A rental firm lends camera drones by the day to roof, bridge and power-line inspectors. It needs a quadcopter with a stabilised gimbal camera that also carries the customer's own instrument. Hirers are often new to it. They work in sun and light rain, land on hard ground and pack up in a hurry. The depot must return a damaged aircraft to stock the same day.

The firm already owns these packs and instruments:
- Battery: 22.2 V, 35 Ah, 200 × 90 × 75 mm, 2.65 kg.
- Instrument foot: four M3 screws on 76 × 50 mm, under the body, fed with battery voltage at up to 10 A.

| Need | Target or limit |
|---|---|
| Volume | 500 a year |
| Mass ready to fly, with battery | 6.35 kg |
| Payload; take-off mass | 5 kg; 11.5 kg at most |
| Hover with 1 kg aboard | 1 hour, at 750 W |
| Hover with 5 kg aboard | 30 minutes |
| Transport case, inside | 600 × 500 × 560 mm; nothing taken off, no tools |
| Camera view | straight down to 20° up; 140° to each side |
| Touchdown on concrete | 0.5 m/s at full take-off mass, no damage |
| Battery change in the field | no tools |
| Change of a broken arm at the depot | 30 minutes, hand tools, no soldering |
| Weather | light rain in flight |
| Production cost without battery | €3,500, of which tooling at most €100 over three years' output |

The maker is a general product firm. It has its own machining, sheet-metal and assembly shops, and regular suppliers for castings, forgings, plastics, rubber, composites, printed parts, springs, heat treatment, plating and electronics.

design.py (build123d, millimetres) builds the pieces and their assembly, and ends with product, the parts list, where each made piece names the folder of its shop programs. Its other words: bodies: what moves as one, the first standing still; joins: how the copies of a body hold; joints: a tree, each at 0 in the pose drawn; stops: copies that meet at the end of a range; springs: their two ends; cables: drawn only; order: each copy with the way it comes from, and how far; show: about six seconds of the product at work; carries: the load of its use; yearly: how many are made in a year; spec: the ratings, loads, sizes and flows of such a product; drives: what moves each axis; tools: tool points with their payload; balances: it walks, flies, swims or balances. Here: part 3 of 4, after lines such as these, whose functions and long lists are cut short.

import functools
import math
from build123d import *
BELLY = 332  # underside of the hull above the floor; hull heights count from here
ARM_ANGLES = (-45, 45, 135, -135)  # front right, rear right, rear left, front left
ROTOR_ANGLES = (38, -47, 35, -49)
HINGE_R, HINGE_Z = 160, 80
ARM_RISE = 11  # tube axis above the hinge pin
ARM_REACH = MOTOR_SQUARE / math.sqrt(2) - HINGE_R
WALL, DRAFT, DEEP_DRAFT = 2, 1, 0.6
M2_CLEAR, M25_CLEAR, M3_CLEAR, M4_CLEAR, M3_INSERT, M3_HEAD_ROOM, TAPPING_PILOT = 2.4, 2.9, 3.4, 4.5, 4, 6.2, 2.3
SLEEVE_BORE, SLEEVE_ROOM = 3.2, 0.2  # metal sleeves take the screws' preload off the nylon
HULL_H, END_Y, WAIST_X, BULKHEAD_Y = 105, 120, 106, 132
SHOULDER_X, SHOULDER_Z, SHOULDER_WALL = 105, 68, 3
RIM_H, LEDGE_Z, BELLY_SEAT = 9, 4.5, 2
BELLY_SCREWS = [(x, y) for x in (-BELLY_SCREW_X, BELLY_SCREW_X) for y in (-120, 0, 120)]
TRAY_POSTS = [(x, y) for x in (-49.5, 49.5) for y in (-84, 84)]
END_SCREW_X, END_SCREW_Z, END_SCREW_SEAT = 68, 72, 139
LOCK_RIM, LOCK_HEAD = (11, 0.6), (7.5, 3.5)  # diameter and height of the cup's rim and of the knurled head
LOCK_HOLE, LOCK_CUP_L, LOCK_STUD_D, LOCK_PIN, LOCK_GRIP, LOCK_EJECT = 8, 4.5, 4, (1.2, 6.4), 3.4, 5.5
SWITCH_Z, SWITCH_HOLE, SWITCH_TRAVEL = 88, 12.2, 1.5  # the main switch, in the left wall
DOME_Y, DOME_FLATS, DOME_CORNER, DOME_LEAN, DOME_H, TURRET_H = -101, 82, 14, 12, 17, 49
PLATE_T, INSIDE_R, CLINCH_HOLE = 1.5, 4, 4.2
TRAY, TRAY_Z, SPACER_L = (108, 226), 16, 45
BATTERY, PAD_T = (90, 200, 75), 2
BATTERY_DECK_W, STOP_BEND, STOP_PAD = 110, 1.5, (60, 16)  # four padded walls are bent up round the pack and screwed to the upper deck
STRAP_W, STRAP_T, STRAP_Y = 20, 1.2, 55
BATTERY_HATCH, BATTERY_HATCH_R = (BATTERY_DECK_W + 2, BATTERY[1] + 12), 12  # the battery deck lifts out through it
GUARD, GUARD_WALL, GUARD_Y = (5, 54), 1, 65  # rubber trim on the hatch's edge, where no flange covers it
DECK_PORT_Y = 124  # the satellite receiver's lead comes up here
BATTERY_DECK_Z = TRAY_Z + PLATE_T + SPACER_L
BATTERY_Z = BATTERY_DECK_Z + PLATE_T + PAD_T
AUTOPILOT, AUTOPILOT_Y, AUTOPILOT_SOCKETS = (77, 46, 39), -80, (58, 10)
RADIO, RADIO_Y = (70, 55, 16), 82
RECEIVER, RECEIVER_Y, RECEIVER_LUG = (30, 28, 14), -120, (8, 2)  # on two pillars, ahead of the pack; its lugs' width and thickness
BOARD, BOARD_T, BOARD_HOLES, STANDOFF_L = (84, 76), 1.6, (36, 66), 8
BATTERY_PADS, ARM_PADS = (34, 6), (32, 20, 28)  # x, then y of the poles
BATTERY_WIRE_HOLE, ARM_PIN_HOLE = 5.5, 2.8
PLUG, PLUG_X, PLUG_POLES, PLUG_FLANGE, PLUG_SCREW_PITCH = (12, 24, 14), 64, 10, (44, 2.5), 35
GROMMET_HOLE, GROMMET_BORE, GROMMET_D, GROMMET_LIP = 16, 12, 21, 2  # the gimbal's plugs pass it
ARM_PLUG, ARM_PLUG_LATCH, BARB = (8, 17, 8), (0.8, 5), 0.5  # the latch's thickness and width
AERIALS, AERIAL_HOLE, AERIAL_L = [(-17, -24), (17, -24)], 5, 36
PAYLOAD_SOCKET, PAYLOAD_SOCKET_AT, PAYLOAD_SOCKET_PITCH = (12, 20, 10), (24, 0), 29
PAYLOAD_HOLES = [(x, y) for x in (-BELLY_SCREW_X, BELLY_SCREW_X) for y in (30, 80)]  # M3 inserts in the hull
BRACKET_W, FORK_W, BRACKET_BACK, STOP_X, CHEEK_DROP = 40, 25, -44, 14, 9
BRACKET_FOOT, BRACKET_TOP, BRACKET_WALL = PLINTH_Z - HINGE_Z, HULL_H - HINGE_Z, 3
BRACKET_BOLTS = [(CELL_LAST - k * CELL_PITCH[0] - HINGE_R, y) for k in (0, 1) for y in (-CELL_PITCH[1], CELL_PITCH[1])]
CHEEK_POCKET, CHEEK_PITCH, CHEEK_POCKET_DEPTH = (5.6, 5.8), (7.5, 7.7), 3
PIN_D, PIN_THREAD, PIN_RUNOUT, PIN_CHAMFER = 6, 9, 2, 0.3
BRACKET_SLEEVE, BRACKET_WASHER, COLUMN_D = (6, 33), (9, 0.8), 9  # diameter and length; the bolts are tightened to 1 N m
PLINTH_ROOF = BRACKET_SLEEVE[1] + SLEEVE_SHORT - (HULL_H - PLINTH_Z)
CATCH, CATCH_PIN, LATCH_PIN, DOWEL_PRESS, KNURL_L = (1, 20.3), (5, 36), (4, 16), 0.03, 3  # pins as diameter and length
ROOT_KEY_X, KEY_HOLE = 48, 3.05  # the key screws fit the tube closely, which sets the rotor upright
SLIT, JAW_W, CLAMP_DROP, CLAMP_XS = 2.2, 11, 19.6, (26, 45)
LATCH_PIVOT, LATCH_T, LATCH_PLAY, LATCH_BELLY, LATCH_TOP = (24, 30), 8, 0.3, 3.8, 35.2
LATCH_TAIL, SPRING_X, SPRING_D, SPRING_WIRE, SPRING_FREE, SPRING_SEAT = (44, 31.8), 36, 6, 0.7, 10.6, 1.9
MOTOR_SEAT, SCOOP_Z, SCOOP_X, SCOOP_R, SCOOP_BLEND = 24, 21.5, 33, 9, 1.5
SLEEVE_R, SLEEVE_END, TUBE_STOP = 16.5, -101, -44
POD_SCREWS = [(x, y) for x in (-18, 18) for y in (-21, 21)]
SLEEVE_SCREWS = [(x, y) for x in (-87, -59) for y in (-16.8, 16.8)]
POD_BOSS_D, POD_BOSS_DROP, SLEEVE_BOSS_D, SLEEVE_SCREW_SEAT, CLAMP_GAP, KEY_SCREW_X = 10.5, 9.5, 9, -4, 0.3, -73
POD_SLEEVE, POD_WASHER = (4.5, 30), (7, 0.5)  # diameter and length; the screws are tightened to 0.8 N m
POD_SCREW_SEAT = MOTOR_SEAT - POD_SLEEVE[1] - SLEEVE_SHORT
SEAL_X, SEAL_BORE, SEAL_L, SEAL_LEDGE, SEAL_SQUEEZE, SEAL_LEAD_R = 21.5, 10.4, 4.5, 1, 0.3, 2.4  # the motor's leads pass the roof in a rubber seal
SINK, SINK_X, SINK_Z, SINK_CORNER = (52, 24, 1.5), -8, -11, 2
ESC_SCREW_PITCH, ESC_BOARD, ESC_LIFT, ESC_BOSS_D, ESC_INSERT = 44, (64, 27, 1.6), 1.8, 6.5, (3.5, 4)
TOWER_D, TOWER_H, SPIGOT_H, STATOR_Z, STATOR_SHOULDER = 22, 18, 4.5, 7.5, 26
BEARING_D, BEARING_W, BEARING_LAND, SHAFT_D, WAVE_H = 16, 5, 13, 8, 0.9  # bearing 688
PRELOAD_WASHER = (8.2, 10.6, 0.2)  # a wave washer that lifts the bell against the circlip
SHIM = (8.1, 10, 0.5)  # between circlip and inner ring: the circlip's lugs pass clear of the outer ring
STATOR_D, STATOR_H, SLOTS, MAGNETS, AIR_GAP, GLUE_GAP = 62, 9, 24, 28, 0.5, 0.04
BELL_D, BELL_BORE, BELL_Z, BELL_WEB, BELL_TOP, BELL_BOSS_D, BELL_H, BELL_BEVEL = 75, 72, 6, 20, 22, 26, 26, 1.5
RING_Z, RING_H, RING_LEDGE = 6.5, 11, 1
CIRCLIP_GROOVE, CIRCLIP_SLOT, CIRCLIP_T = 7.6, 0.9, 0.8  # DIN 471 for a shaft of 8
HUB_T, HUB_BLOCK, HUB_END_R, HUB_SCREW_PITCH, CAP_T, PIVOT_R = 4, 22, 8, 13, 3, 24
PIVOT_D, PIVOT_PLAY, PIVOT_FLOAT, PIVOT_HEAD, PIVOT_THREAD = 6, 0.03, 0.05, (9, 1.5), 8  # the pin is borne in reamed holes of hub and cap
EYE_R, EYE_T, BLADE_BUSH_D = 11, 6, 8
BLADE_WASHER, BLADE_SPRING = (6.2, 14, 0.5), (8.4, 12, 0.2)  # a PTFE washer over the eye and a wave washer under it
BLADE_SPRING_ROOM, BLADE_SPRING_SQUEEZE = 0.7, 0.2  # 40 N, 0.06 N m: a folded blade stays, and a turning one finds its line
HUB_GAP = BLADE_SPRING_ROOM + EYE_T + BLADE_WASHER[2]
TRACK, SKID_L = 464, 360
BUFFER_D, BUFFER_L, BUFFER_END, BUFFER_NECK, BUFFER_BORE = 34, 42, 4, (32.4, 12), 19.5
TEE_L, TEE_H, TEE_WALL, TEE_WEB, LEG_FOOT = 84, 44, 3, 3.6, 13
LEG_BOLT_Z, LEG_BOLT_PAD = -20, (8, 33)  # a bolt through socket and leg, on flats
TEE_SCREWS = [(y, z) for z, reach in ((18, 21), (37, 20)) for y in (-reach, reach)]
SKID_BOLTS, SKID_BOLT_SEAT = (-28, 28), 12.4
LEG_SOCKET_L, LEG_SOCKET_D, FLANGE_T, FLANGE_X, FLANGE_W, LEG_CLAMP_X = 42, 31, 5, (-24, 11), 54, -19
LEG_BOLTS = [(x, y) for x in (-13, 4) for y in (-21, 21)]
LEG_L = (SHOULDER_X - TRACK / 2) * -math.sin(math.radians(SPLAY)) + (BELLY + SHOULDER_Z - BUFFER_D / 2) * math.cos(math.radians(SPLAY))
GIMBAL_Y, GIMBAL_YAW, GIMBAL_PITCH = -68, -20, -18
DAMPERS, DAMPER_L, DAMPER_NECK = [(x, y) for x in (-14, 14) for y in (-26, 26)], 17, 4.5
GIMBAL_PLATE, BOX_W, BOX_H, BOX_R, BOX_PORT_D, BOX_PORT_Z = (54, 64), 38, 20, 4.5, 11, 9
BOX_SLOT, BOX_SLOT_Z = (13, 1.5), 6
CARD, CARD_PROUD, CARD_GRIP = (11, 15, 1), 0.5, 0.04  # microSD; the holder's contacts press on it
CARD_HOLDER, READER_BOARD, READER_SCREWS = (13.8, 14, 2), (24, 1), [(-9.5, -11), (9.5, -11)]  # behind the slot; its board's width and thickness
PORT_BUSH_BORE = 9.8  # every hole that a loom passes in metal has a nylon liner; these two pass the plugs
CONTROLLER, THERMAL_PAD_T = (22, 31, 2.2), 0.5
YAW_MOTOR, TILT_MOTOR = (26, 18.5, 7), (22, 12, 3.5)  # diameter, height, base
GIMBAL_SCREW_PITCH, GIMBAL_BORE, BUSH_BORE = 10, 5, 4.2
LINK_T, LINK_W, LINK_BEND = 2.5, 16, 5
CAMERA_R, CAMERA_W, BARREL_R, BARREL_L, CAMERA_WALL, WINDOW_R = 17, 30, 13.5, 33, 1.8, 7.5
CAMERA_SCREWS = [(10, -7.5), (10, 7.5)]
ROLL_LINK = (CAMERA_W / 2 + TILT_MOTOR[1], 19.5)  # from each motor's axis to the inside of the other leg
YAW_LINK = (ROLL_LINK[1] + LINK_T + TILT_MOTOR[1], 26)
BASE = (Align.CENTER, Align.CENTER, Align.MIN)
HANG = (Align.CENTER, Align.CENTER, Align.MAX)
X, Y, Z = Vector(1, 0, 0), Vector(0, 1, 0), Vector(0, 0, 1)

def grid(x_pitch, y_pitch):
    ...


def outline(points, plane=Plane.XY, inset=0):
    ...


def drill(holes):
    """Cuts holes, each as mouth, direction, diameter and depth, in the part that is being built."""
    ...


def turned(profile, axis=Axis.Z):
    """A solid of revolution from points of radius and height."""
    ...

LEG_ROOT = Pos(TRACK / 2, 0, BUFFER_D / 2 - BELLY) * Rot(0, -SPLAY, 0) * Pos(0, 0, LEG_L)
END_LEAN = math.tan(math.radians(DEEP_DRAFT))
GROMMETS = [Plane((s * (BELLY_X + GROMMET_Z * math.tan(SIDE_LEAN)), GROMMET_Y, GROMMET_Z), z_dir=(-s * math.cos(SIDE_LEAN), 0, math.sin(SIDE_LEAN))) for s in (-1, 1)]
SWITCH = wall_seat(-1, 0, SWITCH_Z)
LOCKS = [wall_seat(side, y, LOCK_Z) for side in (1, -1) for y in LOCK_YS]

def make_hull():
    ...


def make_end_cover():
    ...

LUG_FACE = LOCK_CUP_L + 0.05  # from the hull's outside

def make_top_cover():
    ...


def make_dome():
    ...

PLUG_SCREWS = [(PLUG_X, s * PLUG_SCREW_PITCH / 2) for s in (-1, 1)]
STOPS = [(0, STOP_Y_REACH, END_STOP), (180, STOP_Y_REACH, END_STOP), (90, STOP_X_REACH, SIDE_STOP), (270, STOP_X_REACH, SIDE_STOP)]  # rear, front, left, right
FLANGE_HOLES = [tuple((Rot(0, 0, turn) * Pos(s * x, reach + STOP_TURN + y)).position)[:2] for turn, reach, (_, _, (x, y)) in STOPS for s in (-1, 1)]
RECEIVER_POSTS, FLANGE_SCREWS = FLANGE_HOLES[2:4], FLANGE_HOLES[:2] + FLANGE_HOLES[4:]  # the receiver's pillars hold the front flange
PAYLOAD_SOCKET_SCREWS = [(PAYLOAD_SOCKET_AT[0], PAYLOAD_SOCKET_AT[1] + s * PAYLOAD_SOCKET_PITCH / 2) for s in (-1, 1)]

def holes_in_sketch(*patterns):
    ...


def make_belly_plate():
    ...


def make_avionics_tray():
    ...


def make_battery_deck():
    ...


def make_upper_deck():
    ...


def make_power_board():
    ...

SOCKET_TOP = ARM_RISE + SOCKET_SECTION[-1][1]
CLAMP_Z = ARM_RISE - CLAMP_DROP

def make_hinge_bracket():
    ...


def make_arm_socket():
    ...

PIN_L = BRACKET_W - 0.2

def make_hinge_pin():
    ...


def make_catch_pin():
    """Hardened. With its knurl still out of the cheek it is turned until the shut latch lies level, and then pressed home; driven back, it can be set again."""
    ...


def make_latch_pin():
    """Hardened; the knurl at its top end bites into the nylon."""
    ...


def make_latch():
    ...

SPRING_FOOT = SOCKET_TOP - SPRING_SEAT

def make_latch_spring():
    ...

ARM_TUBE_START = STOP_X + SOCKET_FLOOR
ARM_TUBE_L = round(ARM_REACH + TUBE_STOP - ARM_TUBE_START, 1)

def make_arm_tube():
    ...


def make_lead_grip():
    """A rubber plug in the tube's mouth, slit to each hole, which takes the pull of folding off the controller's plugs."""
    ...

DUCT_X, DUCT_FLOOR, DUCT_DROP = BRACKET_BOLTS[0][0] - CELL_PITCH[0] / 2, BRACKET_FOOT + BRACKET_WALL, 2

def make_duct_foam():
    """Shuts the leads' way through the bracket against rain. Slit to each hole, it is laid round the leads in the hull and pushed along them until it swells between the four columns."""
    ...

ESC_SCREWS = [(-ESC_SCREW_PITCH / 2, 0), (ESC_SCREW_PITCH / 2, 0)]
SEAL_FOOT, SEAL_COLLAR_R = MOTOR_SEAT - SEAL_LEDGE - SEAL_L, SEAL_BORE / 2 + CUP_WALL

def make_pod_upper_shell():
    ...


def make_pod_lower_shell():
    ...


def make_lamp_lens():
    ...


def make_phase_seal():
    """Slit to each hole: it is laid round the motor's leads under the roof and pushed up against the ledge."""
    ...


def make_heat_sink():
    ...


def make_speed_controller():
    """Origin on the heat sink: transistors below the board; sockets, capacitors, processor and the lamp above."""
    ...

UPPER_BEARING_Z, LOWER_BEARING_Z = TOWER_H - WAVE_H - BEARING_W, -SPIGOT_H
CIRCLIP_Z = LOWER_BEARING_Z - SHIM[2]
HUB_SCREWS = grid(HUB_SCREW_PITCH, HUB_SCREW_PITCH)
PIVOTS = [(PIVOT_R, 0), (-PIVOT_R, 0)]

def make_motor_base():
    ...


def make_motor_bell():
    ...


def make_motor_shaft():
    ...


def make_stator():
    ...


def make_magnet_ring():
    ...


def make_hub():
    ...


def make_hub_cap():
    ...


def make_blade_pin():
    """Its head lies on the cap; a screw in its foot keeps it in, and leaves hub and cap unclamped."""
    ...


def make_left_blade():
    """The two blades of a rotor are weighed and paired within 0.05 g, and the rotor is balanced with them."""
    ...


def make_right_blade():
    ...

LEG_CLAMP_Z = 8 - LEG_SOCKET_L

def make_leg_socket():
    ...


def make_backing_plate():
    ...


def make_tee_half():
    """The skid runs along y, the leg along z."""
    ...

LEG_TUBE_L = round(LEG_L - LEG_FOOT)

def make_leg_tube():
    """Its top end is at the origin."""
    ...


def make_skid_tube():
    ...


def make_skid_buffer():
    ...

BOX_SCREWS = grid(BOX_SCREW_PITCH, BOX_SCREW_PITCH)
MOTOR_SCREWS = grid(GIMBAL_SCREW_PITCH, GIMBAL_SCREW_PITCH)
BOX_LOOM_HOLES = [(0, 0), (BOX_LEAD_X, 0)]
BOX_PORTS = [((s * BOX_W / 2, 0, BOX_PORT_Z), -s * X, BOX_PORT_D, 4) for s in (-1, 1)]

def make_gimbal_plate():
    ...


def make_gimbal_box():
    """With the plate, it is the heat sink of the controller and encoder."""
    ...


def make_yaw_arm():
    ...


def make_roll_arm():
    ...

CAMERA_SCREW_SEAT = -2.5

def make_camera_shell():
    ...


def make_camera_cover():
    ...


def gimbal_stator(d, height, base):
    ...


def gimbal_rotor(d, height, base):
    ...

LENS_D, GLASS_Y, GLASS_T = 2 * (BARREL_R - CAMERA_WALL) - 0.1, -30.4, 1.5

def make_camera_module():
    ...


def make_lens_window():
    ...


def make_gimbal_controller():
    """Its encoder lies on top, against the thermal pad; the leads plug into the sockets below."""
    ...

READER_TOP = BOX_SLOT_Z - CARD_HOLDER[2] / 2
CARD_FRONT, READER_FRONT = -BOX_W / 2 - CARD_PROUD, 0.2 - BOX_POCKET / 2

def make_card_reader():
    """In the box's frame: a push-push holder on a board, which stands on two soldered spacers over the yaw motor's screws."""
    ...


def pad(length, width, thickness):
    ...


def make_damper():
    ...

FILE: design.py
def make_battery():
    with BuildPart() as battery:
        Box(*BATTERY, align=BASE)
        fillet(battery.edges(), 4)
    return battery.part


def make_battery_strap():
    height = PLATE_T + PAD_T + BATTERY[2]
    with BuildPart() as strap:
        with BuildSketch(Plane.XZ):
            with Locations((0, height / 2)):
                RectangleRounded(BATTERY[0] + 2 * STRAP_T, height + 2 * STRAP_T, 2.4)
                RectangleRounded(BATTERY[0], height, 2.4 - STRAP_T, mode=Mode.SUBTRACT)
        extrude(amount=STRAP_W / 2, both=True)
    return strap.part


def make_battery_socket():
    """Upright, with its flange on the deck; the chamfers key it."""
    with BuildPart() as socket:
        with Locations((0, 0, PLUG_FLANGE[1])):
            Box(*PLUG, align=HANG)
            chamfer(socket.edges().filter_by(Axis.Z).group_by(Axis.X)[-1], 2)
            Box(PLUG[0], *PLUG_FLANGE, align=HANG)
        drill(((0, s * PLUG_POLES / 2, PLUG_FLANGE[1]), -Z, 7, 8) for s in (-1, 1))
        drill(((0, y, 0), Z, M3_CLEAR, PLUG_FLANGE[1]) for _, y in PLUG_SCREWS)
    return socket.part


def make_battery_plug():
    with BuildPart() as plug:
        Box(*PLUG, align=BASE)
        chamfer(plug.edges().filter_by(Axis.Y).group_by(Axis.Z)[-1], 2)
        with GridLocations(0, PLUG_POLES, 1, 2):
            Cylinder(3.5, 7.5, align=HANG)
    return plug.part


def make_switch_body():
    """Panel push button, 12 mm; its head seats on z = 0."""
    with BuildPart() as body:
        add(turned([(0, -18), (5, -18), (5, -12), (6, -12), (6, 0), (7, 0), (7, 0.7), (6.2, 1.5), (4.6, 1.5), (4.6, -1.1 - SWITCH_TRAVEL), (0, -1.1 - SWITCH_TRAVEL)]))
        with Locations((-2.5, 0, -18), (2.5, 0, -18)):
            Box(0.5, 2.2, 5, align=HANG)
    return body.part


def make_switch_button():
    with BuildPart() as button:
        with Locations((0, 0, -1)):
            Cylinder(4.5, 2.8, align=BASE)
        fillet(button.edges().sort_by(Axis.Z)[-1], 0.25)
    return button.part


def make_switch_nut():
    with BuildPart() as nut:
        with BuildSketch(Plane.XY.offset(-WALL)):
            RegularPolygon(7, 6, major_radius=False)
            Circle(6.04, mode=Mode.SUBTRACT)
        extrude(amount=-3)
    return nut.part


def make_lock_cup():
    """Pressed into the hull's wall, whose outside is z = 0. It keeps the stud, and its spring throws the opened stud clear of the lug."""
    (rim, height), r, bore, room = LOCK_RIM, LOCK_HOLE / 2, LOCK_STUD_D / 2 + 0.05, LOCK_PIN[1] / 2 + 0.2
    with BuildPart() as cup:
        add(turned([(bore, height), (rim / 2 - 0.4, height), (rim / 2, 0), (r, 0), (r, -LOCK_CUP_L), (room, -LOCK_CUP_L), (room, -WALL), (bore, -WALL)]))
    return cup.part


def make_lock_stud():
    """Shut: a quarter turn of its knurled head has drawn the cross pin over the receptacle's cams into their notches."""
    (head, height), top, pin_z = LOCK_HEAD, LOCK_RIM[1] + LOCK_HEAD[1], -LUG_FACE - LOCK_GRIP - LOCK_PIN[0] / 2
    with BuildPart() as stud:
        with Locations((0, 0, top)):
            Cylinder(head / 2, height, align=HANG)
            Cylinder(LOCK_STUD_D / 2, top - pin_z + LOCK_PIN[0], align=HANG)
        ends = stud.edges().filter_by(GeomType.CIRCLE).sort_by(Axis.Z)
        chamfer([ends[0], ends[-1]], 0.5)
        with Locations((0, 0, pin_z)):
            Cylinder(LOCK_PIN[0] / 2, LOCK_PIN[1], rotation=(0, 90, 0))
        with Locations((0, 0, top)):  # the slot lies level when it is shut
            Box(2 * head, 1, 1, align=HANG, mode=Mode.SUBTRACT)
    return stud.part


def make_lock_receptacle():
    """Pressed into the lug from inside, up to its flange; the slot passes the stud's cross pin."""
    with BuildPart() as receptacle:
        with Locations((0, 0, -LUG_FACE - LOCK_GRIP)):
            Cylinder(LOCK_HOLE / 2, LOCK_GRIP, align=BASE)
            Cylinder(LOCK_RIM[0] / 2, LOCK_RIM[1], align=BASE)
            Cylinder(LOCK_STUD_D / 2 + 0.05, LOCK_GRIP, align=BASE, mode=Mode.SUBTRACT)
            Box(LOCK_PIN[0] + 0.3, LOCK_PIN[1] + 0.3, LOCK_GRIP, align=BASE, mode=Mode.SUBTRACT)
    return receptacle.part


def make_edge_guard():
    """A channel, open toward +x, on a sheet whose edge is at x = 0 and whose underside is z = 0."""
    with BuildPart() as guard:
        with BuildSketch(Plane.XZ):
            with Locations((-GUARD_WALL, PLATE_T / 2)):
                RectangleRounded(GUARD[0], PLATE_T + 2 * GUARD_WALL, 0.8 * GUARD_WALL, align=(Align.MIN, Align.CENTER))
            Rectangle(GUARD[0], PLATE_T, align=Align.MIN, mode=Mode.SUBTRACT)
        extrude(amount=GUARD[1] / 2, both=True)
    return guard.part


def make_autopilot():
    with BuildPart() as autopilot:
        Box(*AUTOPILOT[:2], 17, align=BASE)
        Box(38, 38, AUTOPILOT[2], align=BASE)  # the damped sensor block
        fillet(autopilot.edges().filter_by(Axis.Z), 3)
        with Locations((0, 0, 17)):
            with GridLocations(*AUTOPILOT_SOCKETS, 2, 4):
                Box(5, 8, 4, align=HANG, mode=Mode.SUBTRACT)  # sockets
    return autopilot.part


def make_air_radio():
    with BuildPart() as radio:
        Box(*RADIO, align=BASE)
        fillet(radio.edges().filter_by(Axis.Z), 3)
        with Locations((0, 0, RADIO[2])):
            with GridLocations(6, 0, 9, 1):
                Box(3, RADIO[1], 3, align=HANG, mode=Mode.SUBTRACT)
    return radio.part


def make_satellite_receiver():
    """Its socket is in its underside."""
    lugs = [(x, y - RECEIVER_Y) for x, y in RECEIVER_POSTS]
    with BuildPart() as receiver:
        Box(*RECEIVER, align=BASE)
        fillet(receiver.edges().filter_by(lambda e: e.center().Z > 0), 3)
        with BuildSketch():
            with Locations((0, lugs[0][1])):
                SlotCenterToCenter(math.dist(*lugs), RECEIVER_LUG[0])
            holes_in_sketch((lugs, M3_CLEAR))
        extrude(amount=RECEIVER_LUG[1])
    return receiver.part


def make_aerial():
    with BuildPart() as aerial:
        add(turned([(0, -AERIAL_L), (1.2, -AERIAL_L), (1.4, -6), (3.5, -4), (3.5, 0), (AERIAL_HOLE / 2, 0), (AERIAL_HOLE / 2, PLATE_T), (3.3, PLATE_T), (2, PLATE_T + 3), (0, PLATE_T + 3)]))
    return aerial.part


def make_payload_socket():
    w, l, h = PAYLOAD_SOCKET
    with BuildPart() as socket:
        with BuildSketch():
            RectangleRounded(w - 0.1, l - 0.1, 2)
        extrude(amount=PLATE_T + 3)
        with BuildSketch():
            RectangleRounded(w + 2, PAYLOAD_SOCKET_PITCH + 7, 3)
        extrude(amount=-h)
        drill(((0, y, -h), Z, 5, 7) for y in (-5, 5))
        drill(((0, s * PAYLOAD_SOCKET_PITCH / 2, 0), -Z, 3, 6) for s in (-1, 1))
    return socket.part


ARM_POLES = [(0, s * (ARM_PADS[2] - ARM_PADS[1]) / 2) for s in (-1, 1)]


def arm_connector_body():
    with BuildPart() as body:
        Box(*ARM_PLUG, align=BASE)
        chamfer(body.edges().filter_by(Axis.Z).group_by(Axis.Y)[-1], 2)  # the key
    return body.part


def make_arm_receptacle():
    """Soldered into the power board; the plug's latch catches under the ledge on its back."""
    back, height = -ARM_PLUG[0] / 2, ARM_PLUG[2]
    with BuildPart() as receptacle:
        add(arm_connector_body())
        extrude(outline([(back, height / 2), (back, height - 1), (back - BARB - 0.1, height / 2)], Plane.XZ), amount=ARM_PLUG_LATCH[1] / 2, both=True)
        with Locations(*ARM_POLES):
            Cylinder(ARM_PIN_HOLE / 2 - 0.05, BOARD_T + 1, align=HANG)
        drill(((x, y, height), -Z, 3.6, 7) for x, y in ARM_POLES)
    return receptacle.part


def make_arm_plug():
    """Its leads leave sideways, square to the way it pulls off."""
    back, height, (thickness, width) = -ARM_PLUG[0] / 2, ARM_PLUG[2], ARM_PLUG_LATCH
    arm, catch = back - BARB - 0.2, -height / 2 - 0.05
    latch = [(back, height), (arm - thickness, height), (arm - thickness, catch - 2), (arm, catch - 2), (back - 0.1, catch), (arm, catch), (arm, height - 1.5), (back, height - 1.5)]
    with BuildPart() as plug:
        add(arm_connector_body())
        extrude(outline(latch, Plane.XZ), amount=width / 2, both=True)
        with Locations(*ARM_POLES):
            Cylinder(1.75, 6.5, align=HANG)
    return plug.part


def make_grommet():
    with BuildPart() as grommet:
        with Locations((0, 0, -GROMMET_LIP), (0, 0, WALL)):
            Cylinder(GROMMET_D / 2, GROMMET_LIP, align=BASE)
        fillet(grommet.edges().filter_by(GeomType.CIRCLE), 0.4 * GROMMET_LIP)
        Cylinder(GROMMET_HOLE / 2, WALL, align=BASE)
        Cylinder(GROMMET_BORE / 2, 4 * WALL + 2 * GROMMET_LIP, mode=Mode.SUBTRACT)
    return grommet.part


# ---------------------------------------------------------------- standard parts

def cap_screw(d, length):
    head, key = {2: (3.8, 1.5), 2.5: (4.5, 2), 3: (5.5, 2.5), 4: (7, 3)}[d]
    with BuildPart() as screw:
        add(turned([(0, -length), (0.38 * d, -length), (d / 2, 0.12 * d - length), (d / 2, 0), (head / 2, 0), (head / 2, 0.9 * d), (head / 2 - 0.1 * d, d), (0, d)]))
        with BuildSketch(Plane.XY.offset(d)):
            RegularPolygon(key / 2, 6, major_radius=False)
        extrude(amount=-0.55 * d, mode=Mode.SUBTRACT)
    return screw.part


def button_screw(d, length):
    head, height, key = {3: (5.7, 1.65, 2), 4: (7.6, 2.2, 2.5)}[d]
    with BuildPart() as screw:
        with BuildSketch(Plane.XZ):
            with BuildLine():
                rim = Polyline((0.23 * head, height), (0, height), (0, -length), (0.38 * d, -length), (d / 2, 0.12 * d - length), (d / 2, 0), (head / 2, 0), (head / 2, 0.15 * height))
                RadiusArc(rim @ 0, rim @ 1, 0.6 * head)
            make_face()
        revolve(axis=Axis.Z)
        with BuildSketch(Plane.XY.offset(height)):
            RegularPolygon(key / 2, 6, major_radius=False)
        extrude(amount=-0.6 * height, mode=Mode.SUBTRACT)
    return screw.part


def pan_screw(d, length):
    """Cross-recessed: M2, or a tapping screw with its point."""
    head, height, point = {2: (4, 1.6, 0.24), 2.2: (4.2, 1.8, 1.76), 2.9: (5.5, 2.4, 2.32)}[d]
    with BuildPart() as screw:
        add(turned([(0, -length), (0.75 if d == 2 else 0.1 * d, -length), (d / 2, point - length), (d / 2, 0), (head / 2, 0), (head / 2, 0.5 * height), (0.32 * head, height), (0, height)]))
        with Locations(Pos(0, 0, height), Pos(0, 0, height) * Rot(0, 0, 90)):
            Box(0.5 * head, 0.12 * head, 0.55 * height, align=HANG, mode=Mode.SUBTRACT)
    return screw.part


def make_lock_nut():
    with BuildPart() as nut:
        with BuildSketch():
            RegularPolygon(2.75, 6, major_radius=False)
        extrude(amount=2.4)
        Cylinder(2.55, 4, align=BASE)
        Cylinder(1.5, 4, align=BASE, mode=Mode.SUBTRACT)
    return nut.part


def make_standoff():
    with BuildPart() as standoff:
        with BuildSketch():
            RegularPolygon(2.75, 6, major_radius=False)
            Circle(1.5, mode=Mode.SUBTRACT)
        extrude(amount=STANDOFF_L)
    return standoff.part


def ring(bore, outside, height, align=BASE):
    with BuildPart() as part:
        Cylinder(outside / 2, height, align=align)
        Cylinder(bore / 2, height, align=align, mode=Mode.SUBTRACT)
    return part.part


def make_clinch_nut():
    with BuildPart() as nut:
        add(turned([(1.5, -0.9), (CLINCH_HOLE / 2, -0.9), (CLINCH_HOLE / 2, 0), (3.15, 0), (3.15, 1.5), (1.5, 1.5)]))
    return nut.part


def make_spacer():
    with BuildPart() as spacer:
        with BuildSketch():
            RegularPolygon(2.75, 6, major_radius=False)
        extrude(amount=SPACER_L)
        Cylinder(1.5, 6, align=HANG)
        drill([((0, 0, SPACER_L), -Z, 3, 8)])
    return spacer.part


def make_circlip():
    inner = CIRCLIP_GROOVE / 2
    with BuildPart() as clip:
        with BuildSketch():
            with Locations((0, 0.3)):
                Circle(inner + 1.2)
            with Locations((0, -inner - 0.8)):
                RectangleRounded(6.6, 4, 1)
            Circle(inner, mode=Mode.SUBTRACT)
            Rectangle(1.8, 10, align=(Align.CENTER, Align.MAX), mode=Mode.SUBTRACT)
            holes_in_sketch(([(-2.1, -5.3), (2.1, -5.3)], 1.2))
        extrude(amount=CIRCLIP_T)
    return clip.part


def wave_washer(bore, outside, thickness, height):
    rise = (height - thickness) / 2
    rims = [Edge.make_spline([(d / 2 * math.cos(a), d / 2 * math.sin(a), rise + rise * math.cos(3 * a)) for a in (math.radians(10 * k) for k in range(36))], periodic=True) for d in (bore, outside)]
    with BuildPart() as washer:
        extrude(Face.make_surface_from_curves(*rims), amount=thickness, dir=Z)
    return washer.part


# ---------------------------------------------------------------- places

def aimed(at, way):
    """A screw's or insert's place: its head looks along the way."""
    return Plane(at, z_dir=way).location


def each(frames, *places):
    return [frame * place for frame in frames for place in places]


def upright(spots, z, way=Z):
    return [aimed((x, y, z), way) for x, y in spots]


BODY = Pos(0, 0, BELLY)
SIDES = [BODY, BODY * Rot(0, 0, 180)]
TOP = BODY * Pos(0, 0, HULL_H)
DOME = TOP * Pos(0, DOME_Y, TURRET_H)
BELLY_Z, TRAY_TOP = BELLY_SEAT - PLATE_T, TRAY_Z + PLATE_T
BOARD_Z = TRAY_TOP + STANDOFF_L
BOARD_TOP, DECK = BOARD_Z + BOARD_T, TOP * Pos(0, 0, PLATE_T)
HINGES = [BODY * Rot(0, 0, a) * Pos(HINGE_R, 0, HINGE_Z) for a in ARM_ANGLES]
PODS = each(HINGES, Pos(ARM_REACH, 0, ARM_RISE))
MOTORS = each(PODS, Pos(0, 0, MOTOR_SEAT))
HUBS = [motor * Pos(0, 0, BELL_H) * Rot(0, 0, turn - a) for motor, turn, a in zip(MOTORS, ROTOR_ANGLES, ARM_ANGLES)]
BELLS = each(HUBS, Pos(0, 0, -BELL_H))
BLADE_SEATS = [Rot(0, 0, a) * Pos(PIVOT_R, 0, HUB_T + BLADE_SPRING_ROOM + EYE_T / 2) for a in (0, 180)]
LEG_ROOTS = each(SIDES, LEG_ROOT)
TEES = each(LEG_ROOTS, Pos(0, 0, -LEG_L))
GIMBAL = BODY * Pos(0, GIMBAL_Y, BELLY_Z - DAMPER_L - PLATE_T - BOX_H)
YAW = GIMBAL * Rot(0, 0, GIMBAL_YAW)
YAW_ARM = YAW * Pos(0, 0, -YAW_MOTOR[1] - LINK_T)
CAMERA = YAW_ARM * Pos(0, 0, -YAW_LINK[1])
ROLL_ARM = CAMERA * Plane((0, ROLL_LINK[1], 0), x_dir=Z, z_dir=Y).location
YAW_BASE, YAW_BELL = GIMBAL * Rot(180, 0, 0), YAW * Rot(180, 0, 0)

ROLL_MOTOR = CAMERA * Plane((0, YAW_LINK[0], 0), x_dir=Z, z_dir=-Y).location
HEAD = CAMERA * Rot(-GIMBAL_PITCH, 0, 0)
PITCH_MOTOR, PITCH_BELL = (frame * Plane((ROLL_LINK[0], 0, 0), x_dir=Z, z_dir=-X).location for frame in (CAMERA, HEAD))
ESC_AT = Pos(SINK_X, 0, SINK_Z + SINK[2])
CORNERS = [(math.copysign(1, p.position.X), math.copysign(1, p.position.Y)) for p in HINGES]
ARM_PLUGS = [BODY * Pos(sx * ARM_PADS[0], sy * sum(ARM_PADS[1:]) / 2, BOARD_TOP) * Rot(0, 0, 90 - 90 * sx) for sx, sy in CORNERS]
MAIN_SWITCH, COVER_LOCKS = BODY * SWITCH.location, [BODY * seat.location for seat in LOCKS]
RECEIVER_Z = HULL_H + 2 * PLATE_T + SPACER_L
LEG_BOLT_SEAT = LEG_BOLT_PAD[1] / 2 + (LEG_BOLT_Z + 2.75) * END_LEAN
ROOT_KEY_SEAT = SOCKET_TOP - (ROOT_KEY_X - STOP_X - 2.85) * END_LEAN
END_FOOT = END_Y - (HULL_H - END_SCREW_Z) * END_LEAN
PLINTH_UNDERSIDE = BRACKET_FOOT - PLINTH_ROOF
CATCH_START = BRACKET_W / 2 - CHEEK_POCKET_DEPTH - CATCH_PIN[1]

if __name__ == "__main__":
    m3 = {length: cap_screw(3, length) for length in (6, 10, 20, 30, 35, 40)}
    m3_button = {length: button_screw(3, length) for length in (6, 8, 25)}
    thin_insert, short_insert, long_insert = (ring(3, M3_INSERT, length, HANG) for length in (3, 4, 6))
    lock_nut, clinch_nut, m2, arm_receptacle, arm_plug = make_lock_nut(), make_clinch_nut(), pan_screw(2, 5), make_arm_receptacle(), make_arm_plug()
    end_cover, standoff, spacer, strap, aerial, grommet = make_end_cover(), make_standoff(), make_spacer(), make_battery_strap(), make_aerial(), make_grommet()
    battery_pad, stop_pad = pad(16, BATTERY[1] - 10, PAD_T), pad(*STOP_PAD, PAD_T)
    lock_cup, lock_stud, lock_receptacle, guard = make_lock_cup(), make_lock_stud(), make_lock_receptacle(), make_edge_guard()
    bracket, socket, hinge_pin, latch, spring, arm_tube = make_hinge_bracket(), make_arm_socket(), make_hinge_pin(), make_latch(), make_latch_spring(), make_arm_tube()
    bracket_sleeve, pod_sleeve = ring(SLEEVE_BORE, *BRACKET_SLEEVE), ring(SLEEVE_BORE, *POD_SLEEVE)
    pin_screw, catch_pin, latch_pin, bracket_washer, duct_foam = button_screw(4, 8), make_catch_pin(), make_latch_pin(), ring(3.2, *BRACKET_WASHER), make_duct_foam()
    upper_shell, lower_shell, lens, sink, controller = make_pod_upper_shell(), make_pod_lower_shell(), make_lamp_lens(), make_heat_sink(), make_speed_controller()
    controller_screw, controller_insert, sleeve_screw, pod_washer, phase_seal = cap_screw(2.5, 8), ring(2.5, *ESC_INSERT, HANG), pan_screw(2.9, 13), ring(3.2, *POD_WASHER), make_phase_seal()
    base, bell, shaft, stator, magnets = make_motor_base(), make_motor_bell(), make_motor_shaft(), make_stator(), make_magnet_ring()
    inner_ring, outer_ring, circlip, shim, preload = ring(SHAFT_D, 10.6, BEARING_W), ring(10.7, BEARING_D, BEARING_W), make_circlip(), ring(*SHIM), wave_washer(*PRELOAD_WASHER, WAVE_H)
    hub, hub_cap, left_blade, right_blade, blade_pin, blade_screw = make_hub(), make_hub_cap(), make_left_blade(), make_right_blade(), make_blade_pin(), button_screw(4, 6)
    blade_bush, washer, friction_washer = ring(PIVOT_D, BLADE_BUSH_D, EYE_T), ring(*BLADE_WASHER), wave_washer(*BLADE_SPRING, BLADE_SPRING_ROOM + BLADE_SPRING_SQUEEZE)
    leg_socket, backing, leg, skid, tee, buffer = make_leg_socket(), make_backing_plate(), make_leg_tube(), make_skid_tube(), make_tee_half(), make_skid_buffer()
    leg_screw, tee_screw, damper, box_screw, camera_screw = cap_screw(4, 14), cap_screw(3, 12), make_damper(), pan_screw(2, 6), pan_screw(2.2, 9.5)
    lead_grip, bush, port_bush = make_lead_grip(), ring(BUSH_BORE, GIMBAL_BORE - GLUE_GAP, LINK_T), ring(PORT_BUSH_BORE, BOX_PORT_D - GLUE_GAP, WALL)
    tilt_stator, tilt_rotor = gimbal_stator(*TILT_MOTOR), gimbal_rotor(*TILT_MOTOR)

    assembly = Compound(children=[
        BODY * make_hull(),  # Hull-1
        *[p * end_cover for p in SIDES],  # End cover
        *[p * long_insert for p in each(SIDES, *(aimed((x, -END_FOOT + 0.05, END_SCREW_Z), -Y) for x in (-END_SCREW_X, END_SCREW_X)))],  # End insert
        *[p * m3_button[25] for p in each(SIDES, *(aimed((x, -END_SCREW_SEAT, END_SCREW_Z), -Y) for x in (-END_SCREW_X, END_SCREW_X)))],  # End cover screw
        TOP * make_top_cover(),  # Top cover-1
        *[p * lock_cup for p in COVER_LOCKS],  # Lock cup
        *[p * lock_stud for p in COVER_LOCKS],  # Lock stud
        *[p * lock_receptacle for p in COVER_LOCKS],  # Lock receptacle
        MAIN_SWITCH * make_switch_body(),  # Main switch-1
        MAIN_SWITCH * make_switch_button(),  # Switch button-1
        MAIN_SWITCH * make_switch_nut(),  # Switch nut-1
        DOME * make_dome(),  # Dome-1
        BODY * Pos(0, RECEIVER_Y, RECEIVER_Z) * make_satellite_receiver(),  # Satellite receiver-1
        *[DECK * Pos(x, y, PLATE_T) * spacer for x, y in RECEIVER_POSTS],  # Receiver pillar
        *[BODY * p * m3_button[8] for p in upright(RECEIVER_POSTS, RECEIVER_Z + RECEIVER_LUG[1])],  # Receiver screw
        BODY * Pos(0, 0, BELLY_Z) * make_belly_plate(),  # Belly plate-1
        *[BODY * p * long_insert for p in upright(BELLY_SCREWS, BELLY_SEAT, -Z)],  # Belly insert
        *[BODY * p * m3_button[8] for p in upright(BELLY_SCREWS, BELLY_Z, -Z)],  # Belly screw
        *[BODY * p * long_insert for p in upright(PAYLOAD_HOLES, BELLY_SEAT, -Z)],  # Payload insert
        *[BODY * seat.location * grommet for seat in GROMMETS],  # Grommet
        *[BODY * Pos(x, y, BELLY_Z) * aerial for x, y in AERIALS],  # Aerial
        BODY * Pos(*PAYLOAD_SOCKET_AT, BELLY_Z) * make_payload_socket(),  # Payload socket-1
        *[BODY * p * m3[6] for p in upright(PAYLOAD_SOCKET_SCREWS, BELLY_SEAT)],  # Payload socket screw
        BODY * Pos(0, 0, TRAY_Z) * make_avionics_tray(),  # Avionics tray-1
        BODY * Pos(0, AUTOPILOT_Y, TRAY_TOP) * make_autopilot(),  # Autopilot-1
        BODY * Pos(0, RADIO_Y, TRAY_TOP) * make_air_radio(),  # Air radio-1
        BODY * Pos(0, 0, BOARD_Z) * make_power_board(),  # Power board-1
        *[BODY * Pos(x, y, TRAY_TOP) * standoff for x, y in grid(*BOARD_HOLES)],  # Standoff
        *[BODY * p * cap_screw(3, 5) for p in upright(grid(*BOARD_HOLES), TRAY_Z, -Z) + upright(grid(*BOARD_HOLES), BOARD_Z + BOARD_T)],  # Board screw
        *[BODY * p * long_insert for p in upright(TRAY_POSTS, TRAY_Z)],  # Tray insert
        *[BODY * Pos(x, y, TRAY_TOP) * spacer for x, y in TRAY_POSTS],  # Spacer
        BODY * Pos(0, 0, BATTERY_DECK_Z) * make_battery_deck(),  # Battery deck-1
        *[BODY * p * m3[6] for p in upright(TRAY_POSTS, BATTERY_DECK_Z + PLATE_T)],  # Deck screw
        *[BODY * Pos(s * (BATTERY[0] / 2 - 8), 0, BATTERY_Z - PAD_T) * battery_pad for s in (-1, 1)],  # Battery pad
        *[TOP * Rot(0, 0, turn) * Plane.XZ.offset(-reach).location * Pos(0, -1 - STOP_PAD[1] / 2) * stop_pad for turn, reach, _ in STOPS],  # Stop pad
        *[DECK * p * m3_button[6] for p in upright(FLANGE_SCREWS, PLATE_T)],  # Flange screw
        *[TOP * p * clinch_nut for p in upright(FLANGE_HOLES, 0, -Z)],  # Flange nut
        *[p * guard for p in each(SIDES, *(Pos(BATTERY_HATCH[0] / 2, s * GUARD_Y, HULL_H) for s in (-1, 1)))],  # Edge guard
        BODY * Pos(0, 0, BATTERY_Z) * make_battery(),  # Battery-1
        *[BODY * Pos(0, s * STRAP_Y, BATTERY_DECK_Z) * strap for s in (-1, 1)],  # Battery strap
        TOP * make_upper_deck(),  # Upper deck-1
        DECK * Pos(PLUG_X, 0) * make_battery_socket(),  # Battery socket-1
        DECK * Pos(PLUG_X, 0, PLUG_FLANGE[1]) * make_battery_plug(),  # Battery plug-1
        *[DECK * p * m3[6] for p in upright(PLUG_SCREWS, PLUG_FLANGE[1])],  # Socket screw
        *[TOP * p * clinch_nut for p in upright(PLUG_SCREWS, 0, -Z)],  # Socket nut
        TOP * Pos(0, -DECK_PORT_Y) * port_bush,  # Deck bush-1
        *[p * arm_receptacle for p in ARM_PLUGS],  # Arm receptacle
        *[p * arm_plug for p in each(ARM_PLUGS, Pos(0, 0, ARM_PLUG[2]))],  # Arm plug
        *[p * bracket for p in HINGES],  # Hinge bracket
        *[p * bracket_sleeve for p in each(HINGES, *upright(BRACKET_BOLTS, BRACKET_TOP, -Z))],  # Bracket sleeve
        *[p * bracket_washer for p in each(HINGES, *upright(BRACKET_BOLTS, PLINTH_UNDERSIDE, -Z))],  # Bracket washer
        *[p * m3[40] for p in each(HINGES, *upright(BRACKET_BOLTS, PLINTH_UNDERSIDE - BRACKET_WASHER[1], -Z))],  # Bracket bolt
        *[p * clinch_nut for p in each(HINGES, *upright(BRACKET_BOLTS, BRACKET_TOP + PLATE_T))],  # Bracket nut
        *[p * duct_foam for p in each(HINGES, Pos(DUCT_X, 0))],  # Duct foam
        *[p * hinge_pin for p in each(HINGES, aimed((0, -PIN_L / 2, 0), Y))],  # Hinge pin
        *[p * pin_screw for p in each(HINGES, *(aimed((0, s * BRACKET_W / 2, 0), s * Y) for s in (-1, 1)))],  # Hinge screw
        *[p * catch_pin for p in each(HINGES, Plane((CATCH[0], CATCH_START, CATCH[1]), x_dir=-Z, z_dir=Y).location)],  # Catch pin
        *[p * socket for p in HINGES],  # Arm socket
        *[p * short_insert for p in each(HINGES, *(aimed((x, JAW_W / 2 - 0.35, CLAMP_Z), Y) for x in CLAMP_XS))],  # Clamp insert
        *[p * m3[10] for p in each(HINGES, *(aimed((x, (x - STOP_X - 2.75) * END_LEAN - JAW_W / 2, CLAMP_Z), -Y) for x in CLAMP_XS))],  # Clamp screw
        *[p * latch for p in each(HINGES, Pos(LATCH_PIVOT[0], LATCH_T / 2, LATCH_PIVOT[1]) * Rot(90, 0, 0))],  # Latch
        *[p * latch_pin for p in each(HINGES, aimed((LATCH_PIVOT[0], -LATCH_PIN[1] / 2, LATCH_PIVOT[1]), Y))],  # Latch pin
        *[p * spring for p in each(HINGES, Pos(SPRING_X, 0, SPRING_FOOT))],  # Latch spring
        *[p * arm_tube for p in each(HINGES, Pos(ARM_TUBE_START, 0, ARM_RISE) * Rot(0, 90, 0))],  # Arm tube
        *[p * lead_grip for p in each(HINGES, Pos(ARM_TUBE_START + 1, 0, ARM_RISE) * Rot(0, 90, 0))],  # Lead grip
        *[p * upper_shell for p in PODS],  # Pod upper shell
        *[p * lower_shell for p in PODS],  # Pod lower shell
        *[p * lens for p in PODS],  # Lamp lens
        *[p * sink for p in each(PODS, Pos(SINK_X, 0, SINK_Z))],  # Heat sink
        *[p * controller for p in each(PODS, ESC_AT)],  # Speed controller
        *[p * controller_screw for p in each(each(PODS, ESC_AT), *upright(ESC_SCREWS, ESC_LIFT + ESC_BOARD[2]))],  # Controller screw
        *[p * controller_insert for p in each(PODS, *(Pos(SINK_X + x, y, SINK_Z) for x, y in ESC_SCREWS))],  # Controller insert
        *[p * phase_seal for p in each(PODS, Pos(SEAL_X, 0, SEAL_FOOT))],  # Phase seal
        *[p * pod_sleeve for p in each(PODS, *upright(POD_SCREWS, MOTOR_SEAT, -Z))],  # Pod sleeve
        *[p * pod_washer for p in each(PODS, *upright(POD_SCREWS, POD_SCREW_SEAT, -Z))],  # Pod washer
        *[p * m3[35] for p in each(PODS, *upright(POD_SCREWS, POD_SCREW_SEAT - POD_WASHER[1], -Z))],  # Pod screw
        *[p * sleeve_screw for p in each(PODS, *upright(SLEEVE_SCREWS, SLEEVE_SCREW_SEAT, -Z))],  # Sleeve screw
        *[p * thin_insert for p in each(PODS, aimed((KEY_SCREW_X, 0, -SLEEVE_R), -Z))],  # Pod key insert
        *[p * m3_button[6] for p in each(PODS, aimed((KEY_SCREW_X, 0, -SLEEVE_R), -Z))],  # Pod key screw
        *[p * thin_insert for p in each(HINGES, Pos(ROOT_KEY_X, 0, ROOT_KEY_SEAT))],  # Root key insert
        *[p * m3_button[6] for p in each(HINGES, Pos(ROOT_KEY_X, 0, ROOT_KEY_SEAT))],  # Root key screw
        *[p * base for p in MOTORS],  # Motor base
        *[p * stator for p in each(MOTORS, Pos(0, 0, STATOR_Z))],  # Stator
        *[p * outer_ring for p in each(MOTORS, Pos(0, 0, LOWER_BEARING_Z), Pos(0, 0, UPPER_BEARING_Z))],  # Bearing outer ring
        *[p * inner_ring for p in each(MOTORS, Pos(0, 0, LOWER_BEARING_Z), Pos(0, 0, UPPER_BEARING_Z))],  # Bearing inner ring
        *[p * preload for p in each(BELLS, Pos(0, 0, TOWER_H - WAVE_H))],  # Wave washer
        *[p * bell for p in BELLS],  # Motor bell
        *[p * magnets for p in each(BELLS, Pos(0, 0, RING_Z))],  # Magnet ring
        *[p * shaft for p in BELLS],  # Motor shaft
        *[p * shim for p in each(BELLS, Pos(0, 0, CIRCLIP_Z))],  # Shaft shim
        *[p * circlip for p in each(BELLS, Pos(0, 0, CIRCLIP_Z - CIRCLIP_T))],  # Shaft circlip
        *[p * hub for p in HUBS],  # Hub
        *[p * hub_cap for p in each(HUBS, Pos(0, 0, HUB_T + HUB_GAP))],  # Hub cap
        *[p * m3[20] for p in each(HUBS, *upright(HUB_SCREWS, HUB_T + HUB_GAP + CAP_T))],  # Hub screw
        *[p * blade_pin for p in each(HUBS, *upright(PIVOTS, -PIVOT_FLOAT))],  # Blade pin
        *[p * blade_screw for p in each(HUBS, *upright(PIVOTS, -PIVOT_FLOAT, -Z))],  # Blade screw
        *[p * washer for p in each(each(HUBS, *BLADE_SEATS), Pos(0, 0, EYE_T / 2))],  # Blade washer
        *[p * friction_washer for p in each(each(HUBS, *BLADE_SEATS), Pos(0, 0, -EYE_T / 2 - BLADE_SPRING_ROOM))],  # Friction washer
        *[p * blade_bush for p in each(each(HUBS, *BLADE_SEATS), Pos(0, 0, -EYE_T / 2))],  # Blade bush
        *[p * right_blade for p in each(HUBS[0::2], *BLADE_SEATS)],  # Clockwise blade
        *[p * left_blade for p in each(HUBS[1::2], *BLADE_SEATS)],  # Anticlockwise blade
        *[p * leg_socket for p in LEG_ROOTS],  # Leg socket
        *[p * backing for p in each(LEG_ROOTS, Pos(0, 0, SHOULDER_WALL))],  # Backing plate
        *[p * leg_screw for p in each(LEG_ROOTS, *upright(LEG_BOLTS, -FLANGE_T, -Z))],  # Leg socket screw
        *[p * short_insert for p in each(LEG_ROOTS, aimed((LEG_CLAMP_X, JAW_W / 2 - 0.35, LEG_CLAMP_Z), Y))],  # Leg insert
        *[p * m3[10] for p in each(LEG_ROOTS, aimed((LEG_CLAMP_X, -(LEG_CLAMP_Z + 2.75) * END_LEAN - JAW_W / 2, LEG_CLAMP_Z), -Y))],  # Leg clamp screw
        *[p * m3[40] for p in each(LEG_ROOTS, aimed((0, LEG_BOLT_SEAT, LEG_BOLT_Z), Y))],  # Leg bolt
        *[p * lock_nut for p in each(LEG_ROOTS, aimed((0, -LEG_BOLT_SEAT, LEG_BOLT_Z), -Y))],  # Leg nut
        *[p * leg for p in each(LEG_ROOTS, Rot(180, 0, 0))],  # Leg tube
        *[p * tee for p in each(TEES, Pos(), Rot(0, 0, 180))],  # Tee half
        *[p * tee_screw for p in each(TEES, *(aimed((TEE_WEB, y, z), X) for y, z in TEE_SCREWS))],  # Tee screw
        *[p * lock_nut for p in each(TEES, *(aimed((-TEE_WEB, y, z), -X) for y, z in TEE_SCREWS))],  # Tee nut
        *[p * skid for p in each(TEES, Pos(0, -SKID_L / 2, 0) * Rot(-90, 0, 0))],  # Skid tube
        *[p * m3[30] for p in each(TEES, *(aimed((SKID_BOLT_SEAT, y, 0), X) for y in SKID_BOLTS))],  # Skid bolt
        *[p * lock_nut for p in each(TEES, *(aimed((-SKID_BOLT_SEAT, y, 0), -X) for y in SKID_BOLTS))],  # Skid nut
        *[p * buffer for p in each(TEES, *(aimed((0, s * (SKID_L / 2 + BUFFER_END), 0), -s * Y) for s in (-1, 1)))],  # Skid buffer
        *[GIMBAL * Pos(x, y, BOX_H + PLATE_T) * damper for x, y in DAMPERS],  # Damper
        GIMBAL * Pos(0, 0, BOX_H) * make_gimbal_plate(),  # Gimbal plate-1
        GIMBAL * Pos(0, 0, BOX_H - THERMAL_PAD_T) * pad(*CONTROLLER[:2], THERMAL_PAD_T),  # Thermal pad-1
        GIMBAL * Pos(0, 0, BOX_H - THERMAL_PAD_T) * make_gimbal_controller(),  # Gimbal controller-1
        GIMBAL * make_gimbal_box(),  # Gimbal box-1
        GIMBAL * make_card_reader(),  # Card reader-1
        *[GIMBAL * p * m2 for p in upright(READER_SCREWS, READER_TOP)],  # Reader screw
        GIMBAL * Pos(0, CARD_FRONT + CARD[1] / 2, BOX_SLOT_Z - CARD[2] / 2) * pad(*CARD),  # Memory card-1
        *[GIMBAL * p * box_screw for p in upright(BOX_SCREWS, BOX_H + PLATE_T)],  # Box screw
        YAW_BASE * gimbal_stator(*YAW_MOTOR),  # Yaw stator-1
        YAW_BELL * gimbal_rotor(*YAW_MOTOR),  # Yaw rotor-1
        YAW_ARM * make_yaw_arm(),  # Yaw arm-1
        *[p * tilt_stator for p in (ROLL_MOTOR, PITCH_MOTOR)],  # Tilt stator
        *[p * tilt_rotor for p in (ROLL_MOTOR, PITCH_BELL)],  # Tilt rotor
        ROLL_ARM * make_roll_arm(),  # Roll arm-1
        *[p * m2 for p in each([YAW_BASE], *upright(MOTOR_SCREWS, -WALL, -Z)) + each([YAW_BELL], *upright(MOTOR_SCREWS, YAW_MOTOR[1] + LINK_T))],  # Gimbal screw
        *[p * m2 for p in each([ROLL_MOTOR], *upright(MOTOR_SCREWS, -LINK_T, -Z), *upright(MOTOR_SCREWS, TILT_MOTOR[1] + LINK_T))],  # Gimbal screw
        *[p * m2 for p in each([PITCH_MOTOR], *upright(MOTOR_SCREWS, -LINK_T, -Z)) + each([PITCH_BELL], *upright(MOTOR_SCREWS, TILT_MOTOR[1] + CAMERA_WALL))],  # Gimbal screw
        *[p * bush for p in (YAW_ARM, ROLL_MOTOR * Pos(0, 0, -LINK_T), ROLL_ARM, PITCH_MOTOR * Pos(0, 0, -LINK_T), *each([GIMBAL], *upright(BOX_LOOM_HOLES, 0)))],  # Cable bush
        *[GIMBAL * aimed(mouth, inward) * port_bush for mouth, inward, *_ in BOX_PORTS],  # Port bush
        HEAD * make_camera_shell(),  # Camera shell-1
        HEAD * make_camera_cover(),  # Camera cover-1
        HEAD * make_camera_module(),  # Camera module-1
        HEAD * aimed((0, GLASS_Y, 0), Y) * make_lens_window(),  # Lens window-1
        *[HEAD * aimed((CAMERA_SCREW_SEAT, y, z), -X) * camera_screw for y, z in CAMERA_SCREWS],  # Camera screw
    ])


# ---------------------------------------------------------------- product

def one(name, number=1):
    return f"{name}-{number}"


def some(name, count, batch=0):
    """The copies of one batch: an arm's, a leg's."""
    return [one(name, batch * count + k + 1) for k in range(count)]


def point(frame, x=0, y=0, z=0):
    return [round(v, 3) for v in (frame * Pos(x, y, z)).position]


def way(frame, direction):
    return [round(v, 6) for v in (frame * Pos(direction)).position - frame.position]


def made(folder, material, finish, **more):
    return {"folder": folder, "material": material, "finish": finish, **more}


def bought(name, material, finish, grams, **more):
    return {"bought": name, "material": material, "finish": finish, "grams": grams, **more}


def black(name):
    return {"bought": name, "finish": "blackened steel"}


def bright(name):
    return {"bought": name, "finish": "stainless steel"}


def tapped(d, pitch, spots, start, end):
    return [{"male": False, "d": d, "pitch": pitch, "from": [x, y, start], "to": [x, y, end]} for x, y in spots]


NYLON, ALUMINIUM, SHEET, LAMINATE = "PA6-GF30", "aluminium 6061-T6", "aluminium 5052-H32", "phenolic laminate"
SHELL, FRAME, CARBON, ANODISED = "#3a3a3f plastic", "#2a2a2d plastic", "#303032 plastic", "#202022 anodised"
OUTRUNNER = "frameless outrunner motor 6209, 24 slots, 28 magnets, 260 KV, 55 A"
YAW_UNIT, TILT_UNIT = "brushless gimbal motor 2208, hollow shaft, with angle sensor", "brushless gimbal motor 1804, hollow shaft, with angle sensor"
PLUG_UNIT = "anti-spark battery connector, flanged, two 7 mm poles for 150 A, 250 A for 10 s, and four signal pins"
ARM_PLUG_UNIT = "latching wire-to-board connector, two 3.5 mm poles for 60 A"
SWITCH_UNIT = "panel push button 12 mm, momentary, flush, 2 A"
LOCK_UNIT = "captive quarter-turn fastener, 4 mm stud with knurled head, spring-ejected, with press-in cup and receptacle"
PIECES = {
    "Hull": made("hull", NYLON, FRAME),
    "End cover": made("end_cover", "ASA", SHELL),
    "Top cover": made("top_cover", "ASA", SHELL),
    "Dome": made("dome", "ASA", SHELL),
    "Belly plate": made("belly_plate", LAMINATE, CARBON),
    "Avionics tray": made("avionics_tray", LAMINATE, CARBON),
    "Battery deck": made("battery_deck", SHEET, "aluminium"),
    "Upper deck": made("upper_deck", ALUMINIUM, "aluminium"),
    "Power board": made("power_board", "FR4", "green"),  # varnished against damp after its test
    "Hinge bracket": made("hinge_bracket", NYLON, FRAME),
    "Arm socket": made("arm_socket", NYLON, FRAME),
    "Hinge pin": made("hinge_pin", "stainless steel 420", "stainless steel", threads=tapped(4, 0.7, [(0, 0)], 0, PIN_THREAD) + tapped(4, 0.7, [(0, 0)], PIN_L, PIN_L - PIN_THREAD)),
    "Catch pin": made("catch_pin", "stainless steel 420", "stainless steel"),
    "Latch pin": made("latch_pin", "stainless steel 420", "stainless steel"),
    "Latch": made("latch", "aluminium 7075-T6", ANODISED),
    "Latch spring": made("latch_spring", "stainless steel 304", "stainless steel"),
    "Pod upper shell": made("pod_upper_shell", NYLON, SHELL),
    "Pod lower shell": made("pod_lower_shell", NYLON, SHELL),
    "Lamp lens": made("lamp_lens", "PC", "#e8e8e0 plastic"),
    "Heat sink": made("heat_sink", ALUMINIUM, ANODISED),
    "Motor base": made("motor_base", ALUMINIUM, ANODISED),
    "Motor bell": made("motor_bell", ALUMINIUM, ANODISED),
    "Motor shaft": made("motor_shaft", "stainless steel 420", "stainless steel"),
    "Hub": made("hub", "aluminium 7075-T6", ANODISED),
    "Hub cap": made("hub_cap", ALUMINIUM, ANODISED),
    "Blade pin": made("blade_pin", "stainless steel 420", "stainless steel", threads=tapped(4, 0.7, [(0, 0)], 0, PIVOT_THREAD)),
    "Clockwise blade": made("clockwise_blade", NYLON, FRAME),
    "Anticlockwise blade": made("anticlockwise_blade", NYLON, FRAME),
    "Leg socket": made("leg_socket", NYLON, FRAME),
    "Backing plate": made("backing_plate", ALUMINIUM, "aluminium"),
    "Tee half": made("tee_half", NYLON, FRAME),
    "Skid buffer": made("skid_buffer", "rubber EPDM", "black rubber"),
    "Gimbal plate": made("gimbal_plate", ALUMINIUM, ANODISED),
    "Gimbal box": made("gimbal_box", ALUMINIUM, ANODISED),
    "Yaw arm": made("yaw_arm", SHEET, ANODISED),
    "Roll arm": made("roll_arm", SHEET, ANODISED),
    "Camera shell": made("camera_shell", "PC-ABS", FRAME),
    "Camera cover": made("camera_cover", "PC-ABS", FRAME),
    # The tubes come cut and drilled to drawing.
    "Arm tube": bought(f"carbon fibre tube 25 x 23 x {ARM_TUBE_L}", "carbon fibre", CARBON, 33),
    "Leg tube": bought(f"carbon fibre tube 25 x 23 x {LEG_TUBE_L}", "carbon fibre", CARBON, 46),
    "Skid tube": bought(f"carbon fibre tube 20 x 18 x {SKID_L}", "carbon fibre", CARBON, 33),
    "Battery": bought("lithium-ion battery pack 6S, 22.2 V 35 Ah, 10C, with protection, thermistor and a self-holding push-button input", "pouch cells", "#2f3f5f plastic", 2650),
    "Battery pad": bought("self-adhesive foam strip 16 x 2", "foam", "black rubber", 1),
    "Stop pad": bought("self-adhesive foam strip 16 x 2, 60 long", "foam", "black rubber", 0.3),
    "Duct foam": bought("closed-cell EPDM foam 10 thick, punched and slit", "foam", "black rubber", 0.7),
    "Edge guard": bought("self-adhesive rubber edge trim for 1.5 mm sheet, 54 long", "rubber", "black rubber", 0.7),
    "Thermal pad": bought("thermal pad 22 x 31 x 0.5, 3 W/mK, adhesive on both sides", "silicone", "grey rubber", 0.9),
    "Main switch": bought(SWITCH_UNIT, "stainless steel 304", "stainless steel", 5, threads=[{"male": True, "d": 12, "pitch": 0.75, "from": [0, 0, 0], "to": [0, 0, -12]}]),
    "Switch button": bought(SWITCH_UNIT, "stainless steel 304", "stainless steel", 0.8),
    "Switch nut": bought(SWITCH_UNIT, "nickel brass", "nickel", 1.1, threads=tapped(12, 0.75, [(0, 0)], -WALL, -WALL - 3)),
    "Lock cup": bought(LOCK_UNIT, "stainless steel 304", "blackened steel", 1.3),
    "Lock stud": bought(LOCK_UNIT, "stainless steel 304", "stainless steel", 2.1),
    "Lock receptacle": bought(LOCK_UNIT, "stainless steel 304", "stainless steel", 1.1),
    "Battery strap": bought("hook-and-loop strap 20 x 400", "fabric", "black fabric", 7, flexible=True),
    "Battery socket": bought(PLUG_UNIT, "nylon and brass", "yellow plastic", 16),
    "Battery plug": bought(PLUG_UNIT, "nylon and brass", "yellow plastic", 14),

    "Arm receptacle": bought(ARM_PLUG_UNIT, "nylon and brass", "yellow plastic", 4),
    "Arm plug": bought(ARM_PLUG_UNIT, "nylon and brass", "yellow plastic", 4),
    "Autopilot": bought("autopilot 5 V 2.5 W, three inertial sets, two barometers", "aluminium and plastic", "orange paint", 73),
    "Air radio": bought("air radio 2.4 GHz, control and video, 25 V 8 W", "aluminium", ANODISED, 74),
    "Satellite receiver": bought("satellite receiver with compass, 25 mm patch aerial, CAN, 5 V 0.5 W", "plastic", "black plastic", 22),
    "Aerial": bought("whip aerial 2.4 GHz, push-in", "TPE", "black rubber", 1, flexible=True),
    "Payload socket": bought("two-pole flanged panel socket, 30 A", "nylon and brass", "black plastic", 7, threads=tapped(3, 0.5, [(0, s * PAYLOAD_SOCKET_PITCH / 2) for s in (-1, 1)], 0, -6)),
    "Grommet": bought("rubber grommet for a 16 mm hole, 16 x 12, 2 mm panel", "rubber", "black rubber", 1.4, flexible=True),
    "Speed controller": bought("three-phase speed controller board 6S 60 A, potted, with sockets and navigation lamp", "FR4", "#1c5a32 plastic", 28),
    "Stator": bought(OUTRUNNER, "copper on silicon steel", "copper", 115),
    "Magnet ring": bought(OUTRUNNER, "neodymium on steel", "steel", 58),
    "Bearing outer ring": {"bought": "BEARING 688"},
    "Bearing inner ring": {"bought": "BEARING 688"},
    "Wave washer": bought("three-wave preload washer 10.6 x 8.2 x 0.2, free height 1.3, 15 N", "spring steel", "bright steel", 0.056, flexible=True),
    "Shaft circlip": bought("shaft circlip DIN 471 8 x 0.8, groove 7.6 x 0.9", "spring steel", "blackened spring steel", 0.24, flexible=True),
    "Shaft shim": bought("shim washer 8 x 10 x 0.5", "spring steel", "bright steel", 0.11),
    "Blade bush": bought("wrapped composite bush 6 x 8 x 6", "mild steel strip with sintered bronze and PTFE lining", "tin-plated steel", 0.99),
    "Blade washer": bought("ptfe washer 6.2 x 14 x 0.5", "ptfe", "white plastic", 0.13),
    "Friction washer": bought("three-wave spring washer 12 x 8.4 x 0.2, free height 0.9, 40 N", "stainless spring steel", "bright steel", 0.09, flexible=True),
    "Lead grip": bought("slit three-hole sealing insert for an M32 cable gland", "rubber", "black rubber", 4.1),
    "Phase seal": bought("slit three-hole sealing insert for an M16 cable gland", "silicone", "grey rubber", 0.41),
    "Cable bush": bought("nylon liner 4.2 x 5 x 2.5", "nylon", "black plastic", 0.017),
    **{name: bought("nylon liner 9.8 x 11 x 2", "nylon", "black plastic", 0.04) for name in ("Port bush", "Deck bush")},
    "Damper": bought("silicone gimbal damper, 30 Shore A, pull-through, 17 long", "silicone", "grey rubber", 0.35, flexible=True),
    "Gimbal controller": bought("three-axis gimbal controller and video encoder board, 25 V 5 W", "FR4", "#1c5a32 plastic", 6),
    "Card reader": bought("microSD card holder board, push-push, with flat lead", "FR4", "#1c5a32 plastic", 1.5),
    "Memory card": bought("microSD memory card", "plastic", "black plastic", 0.25),
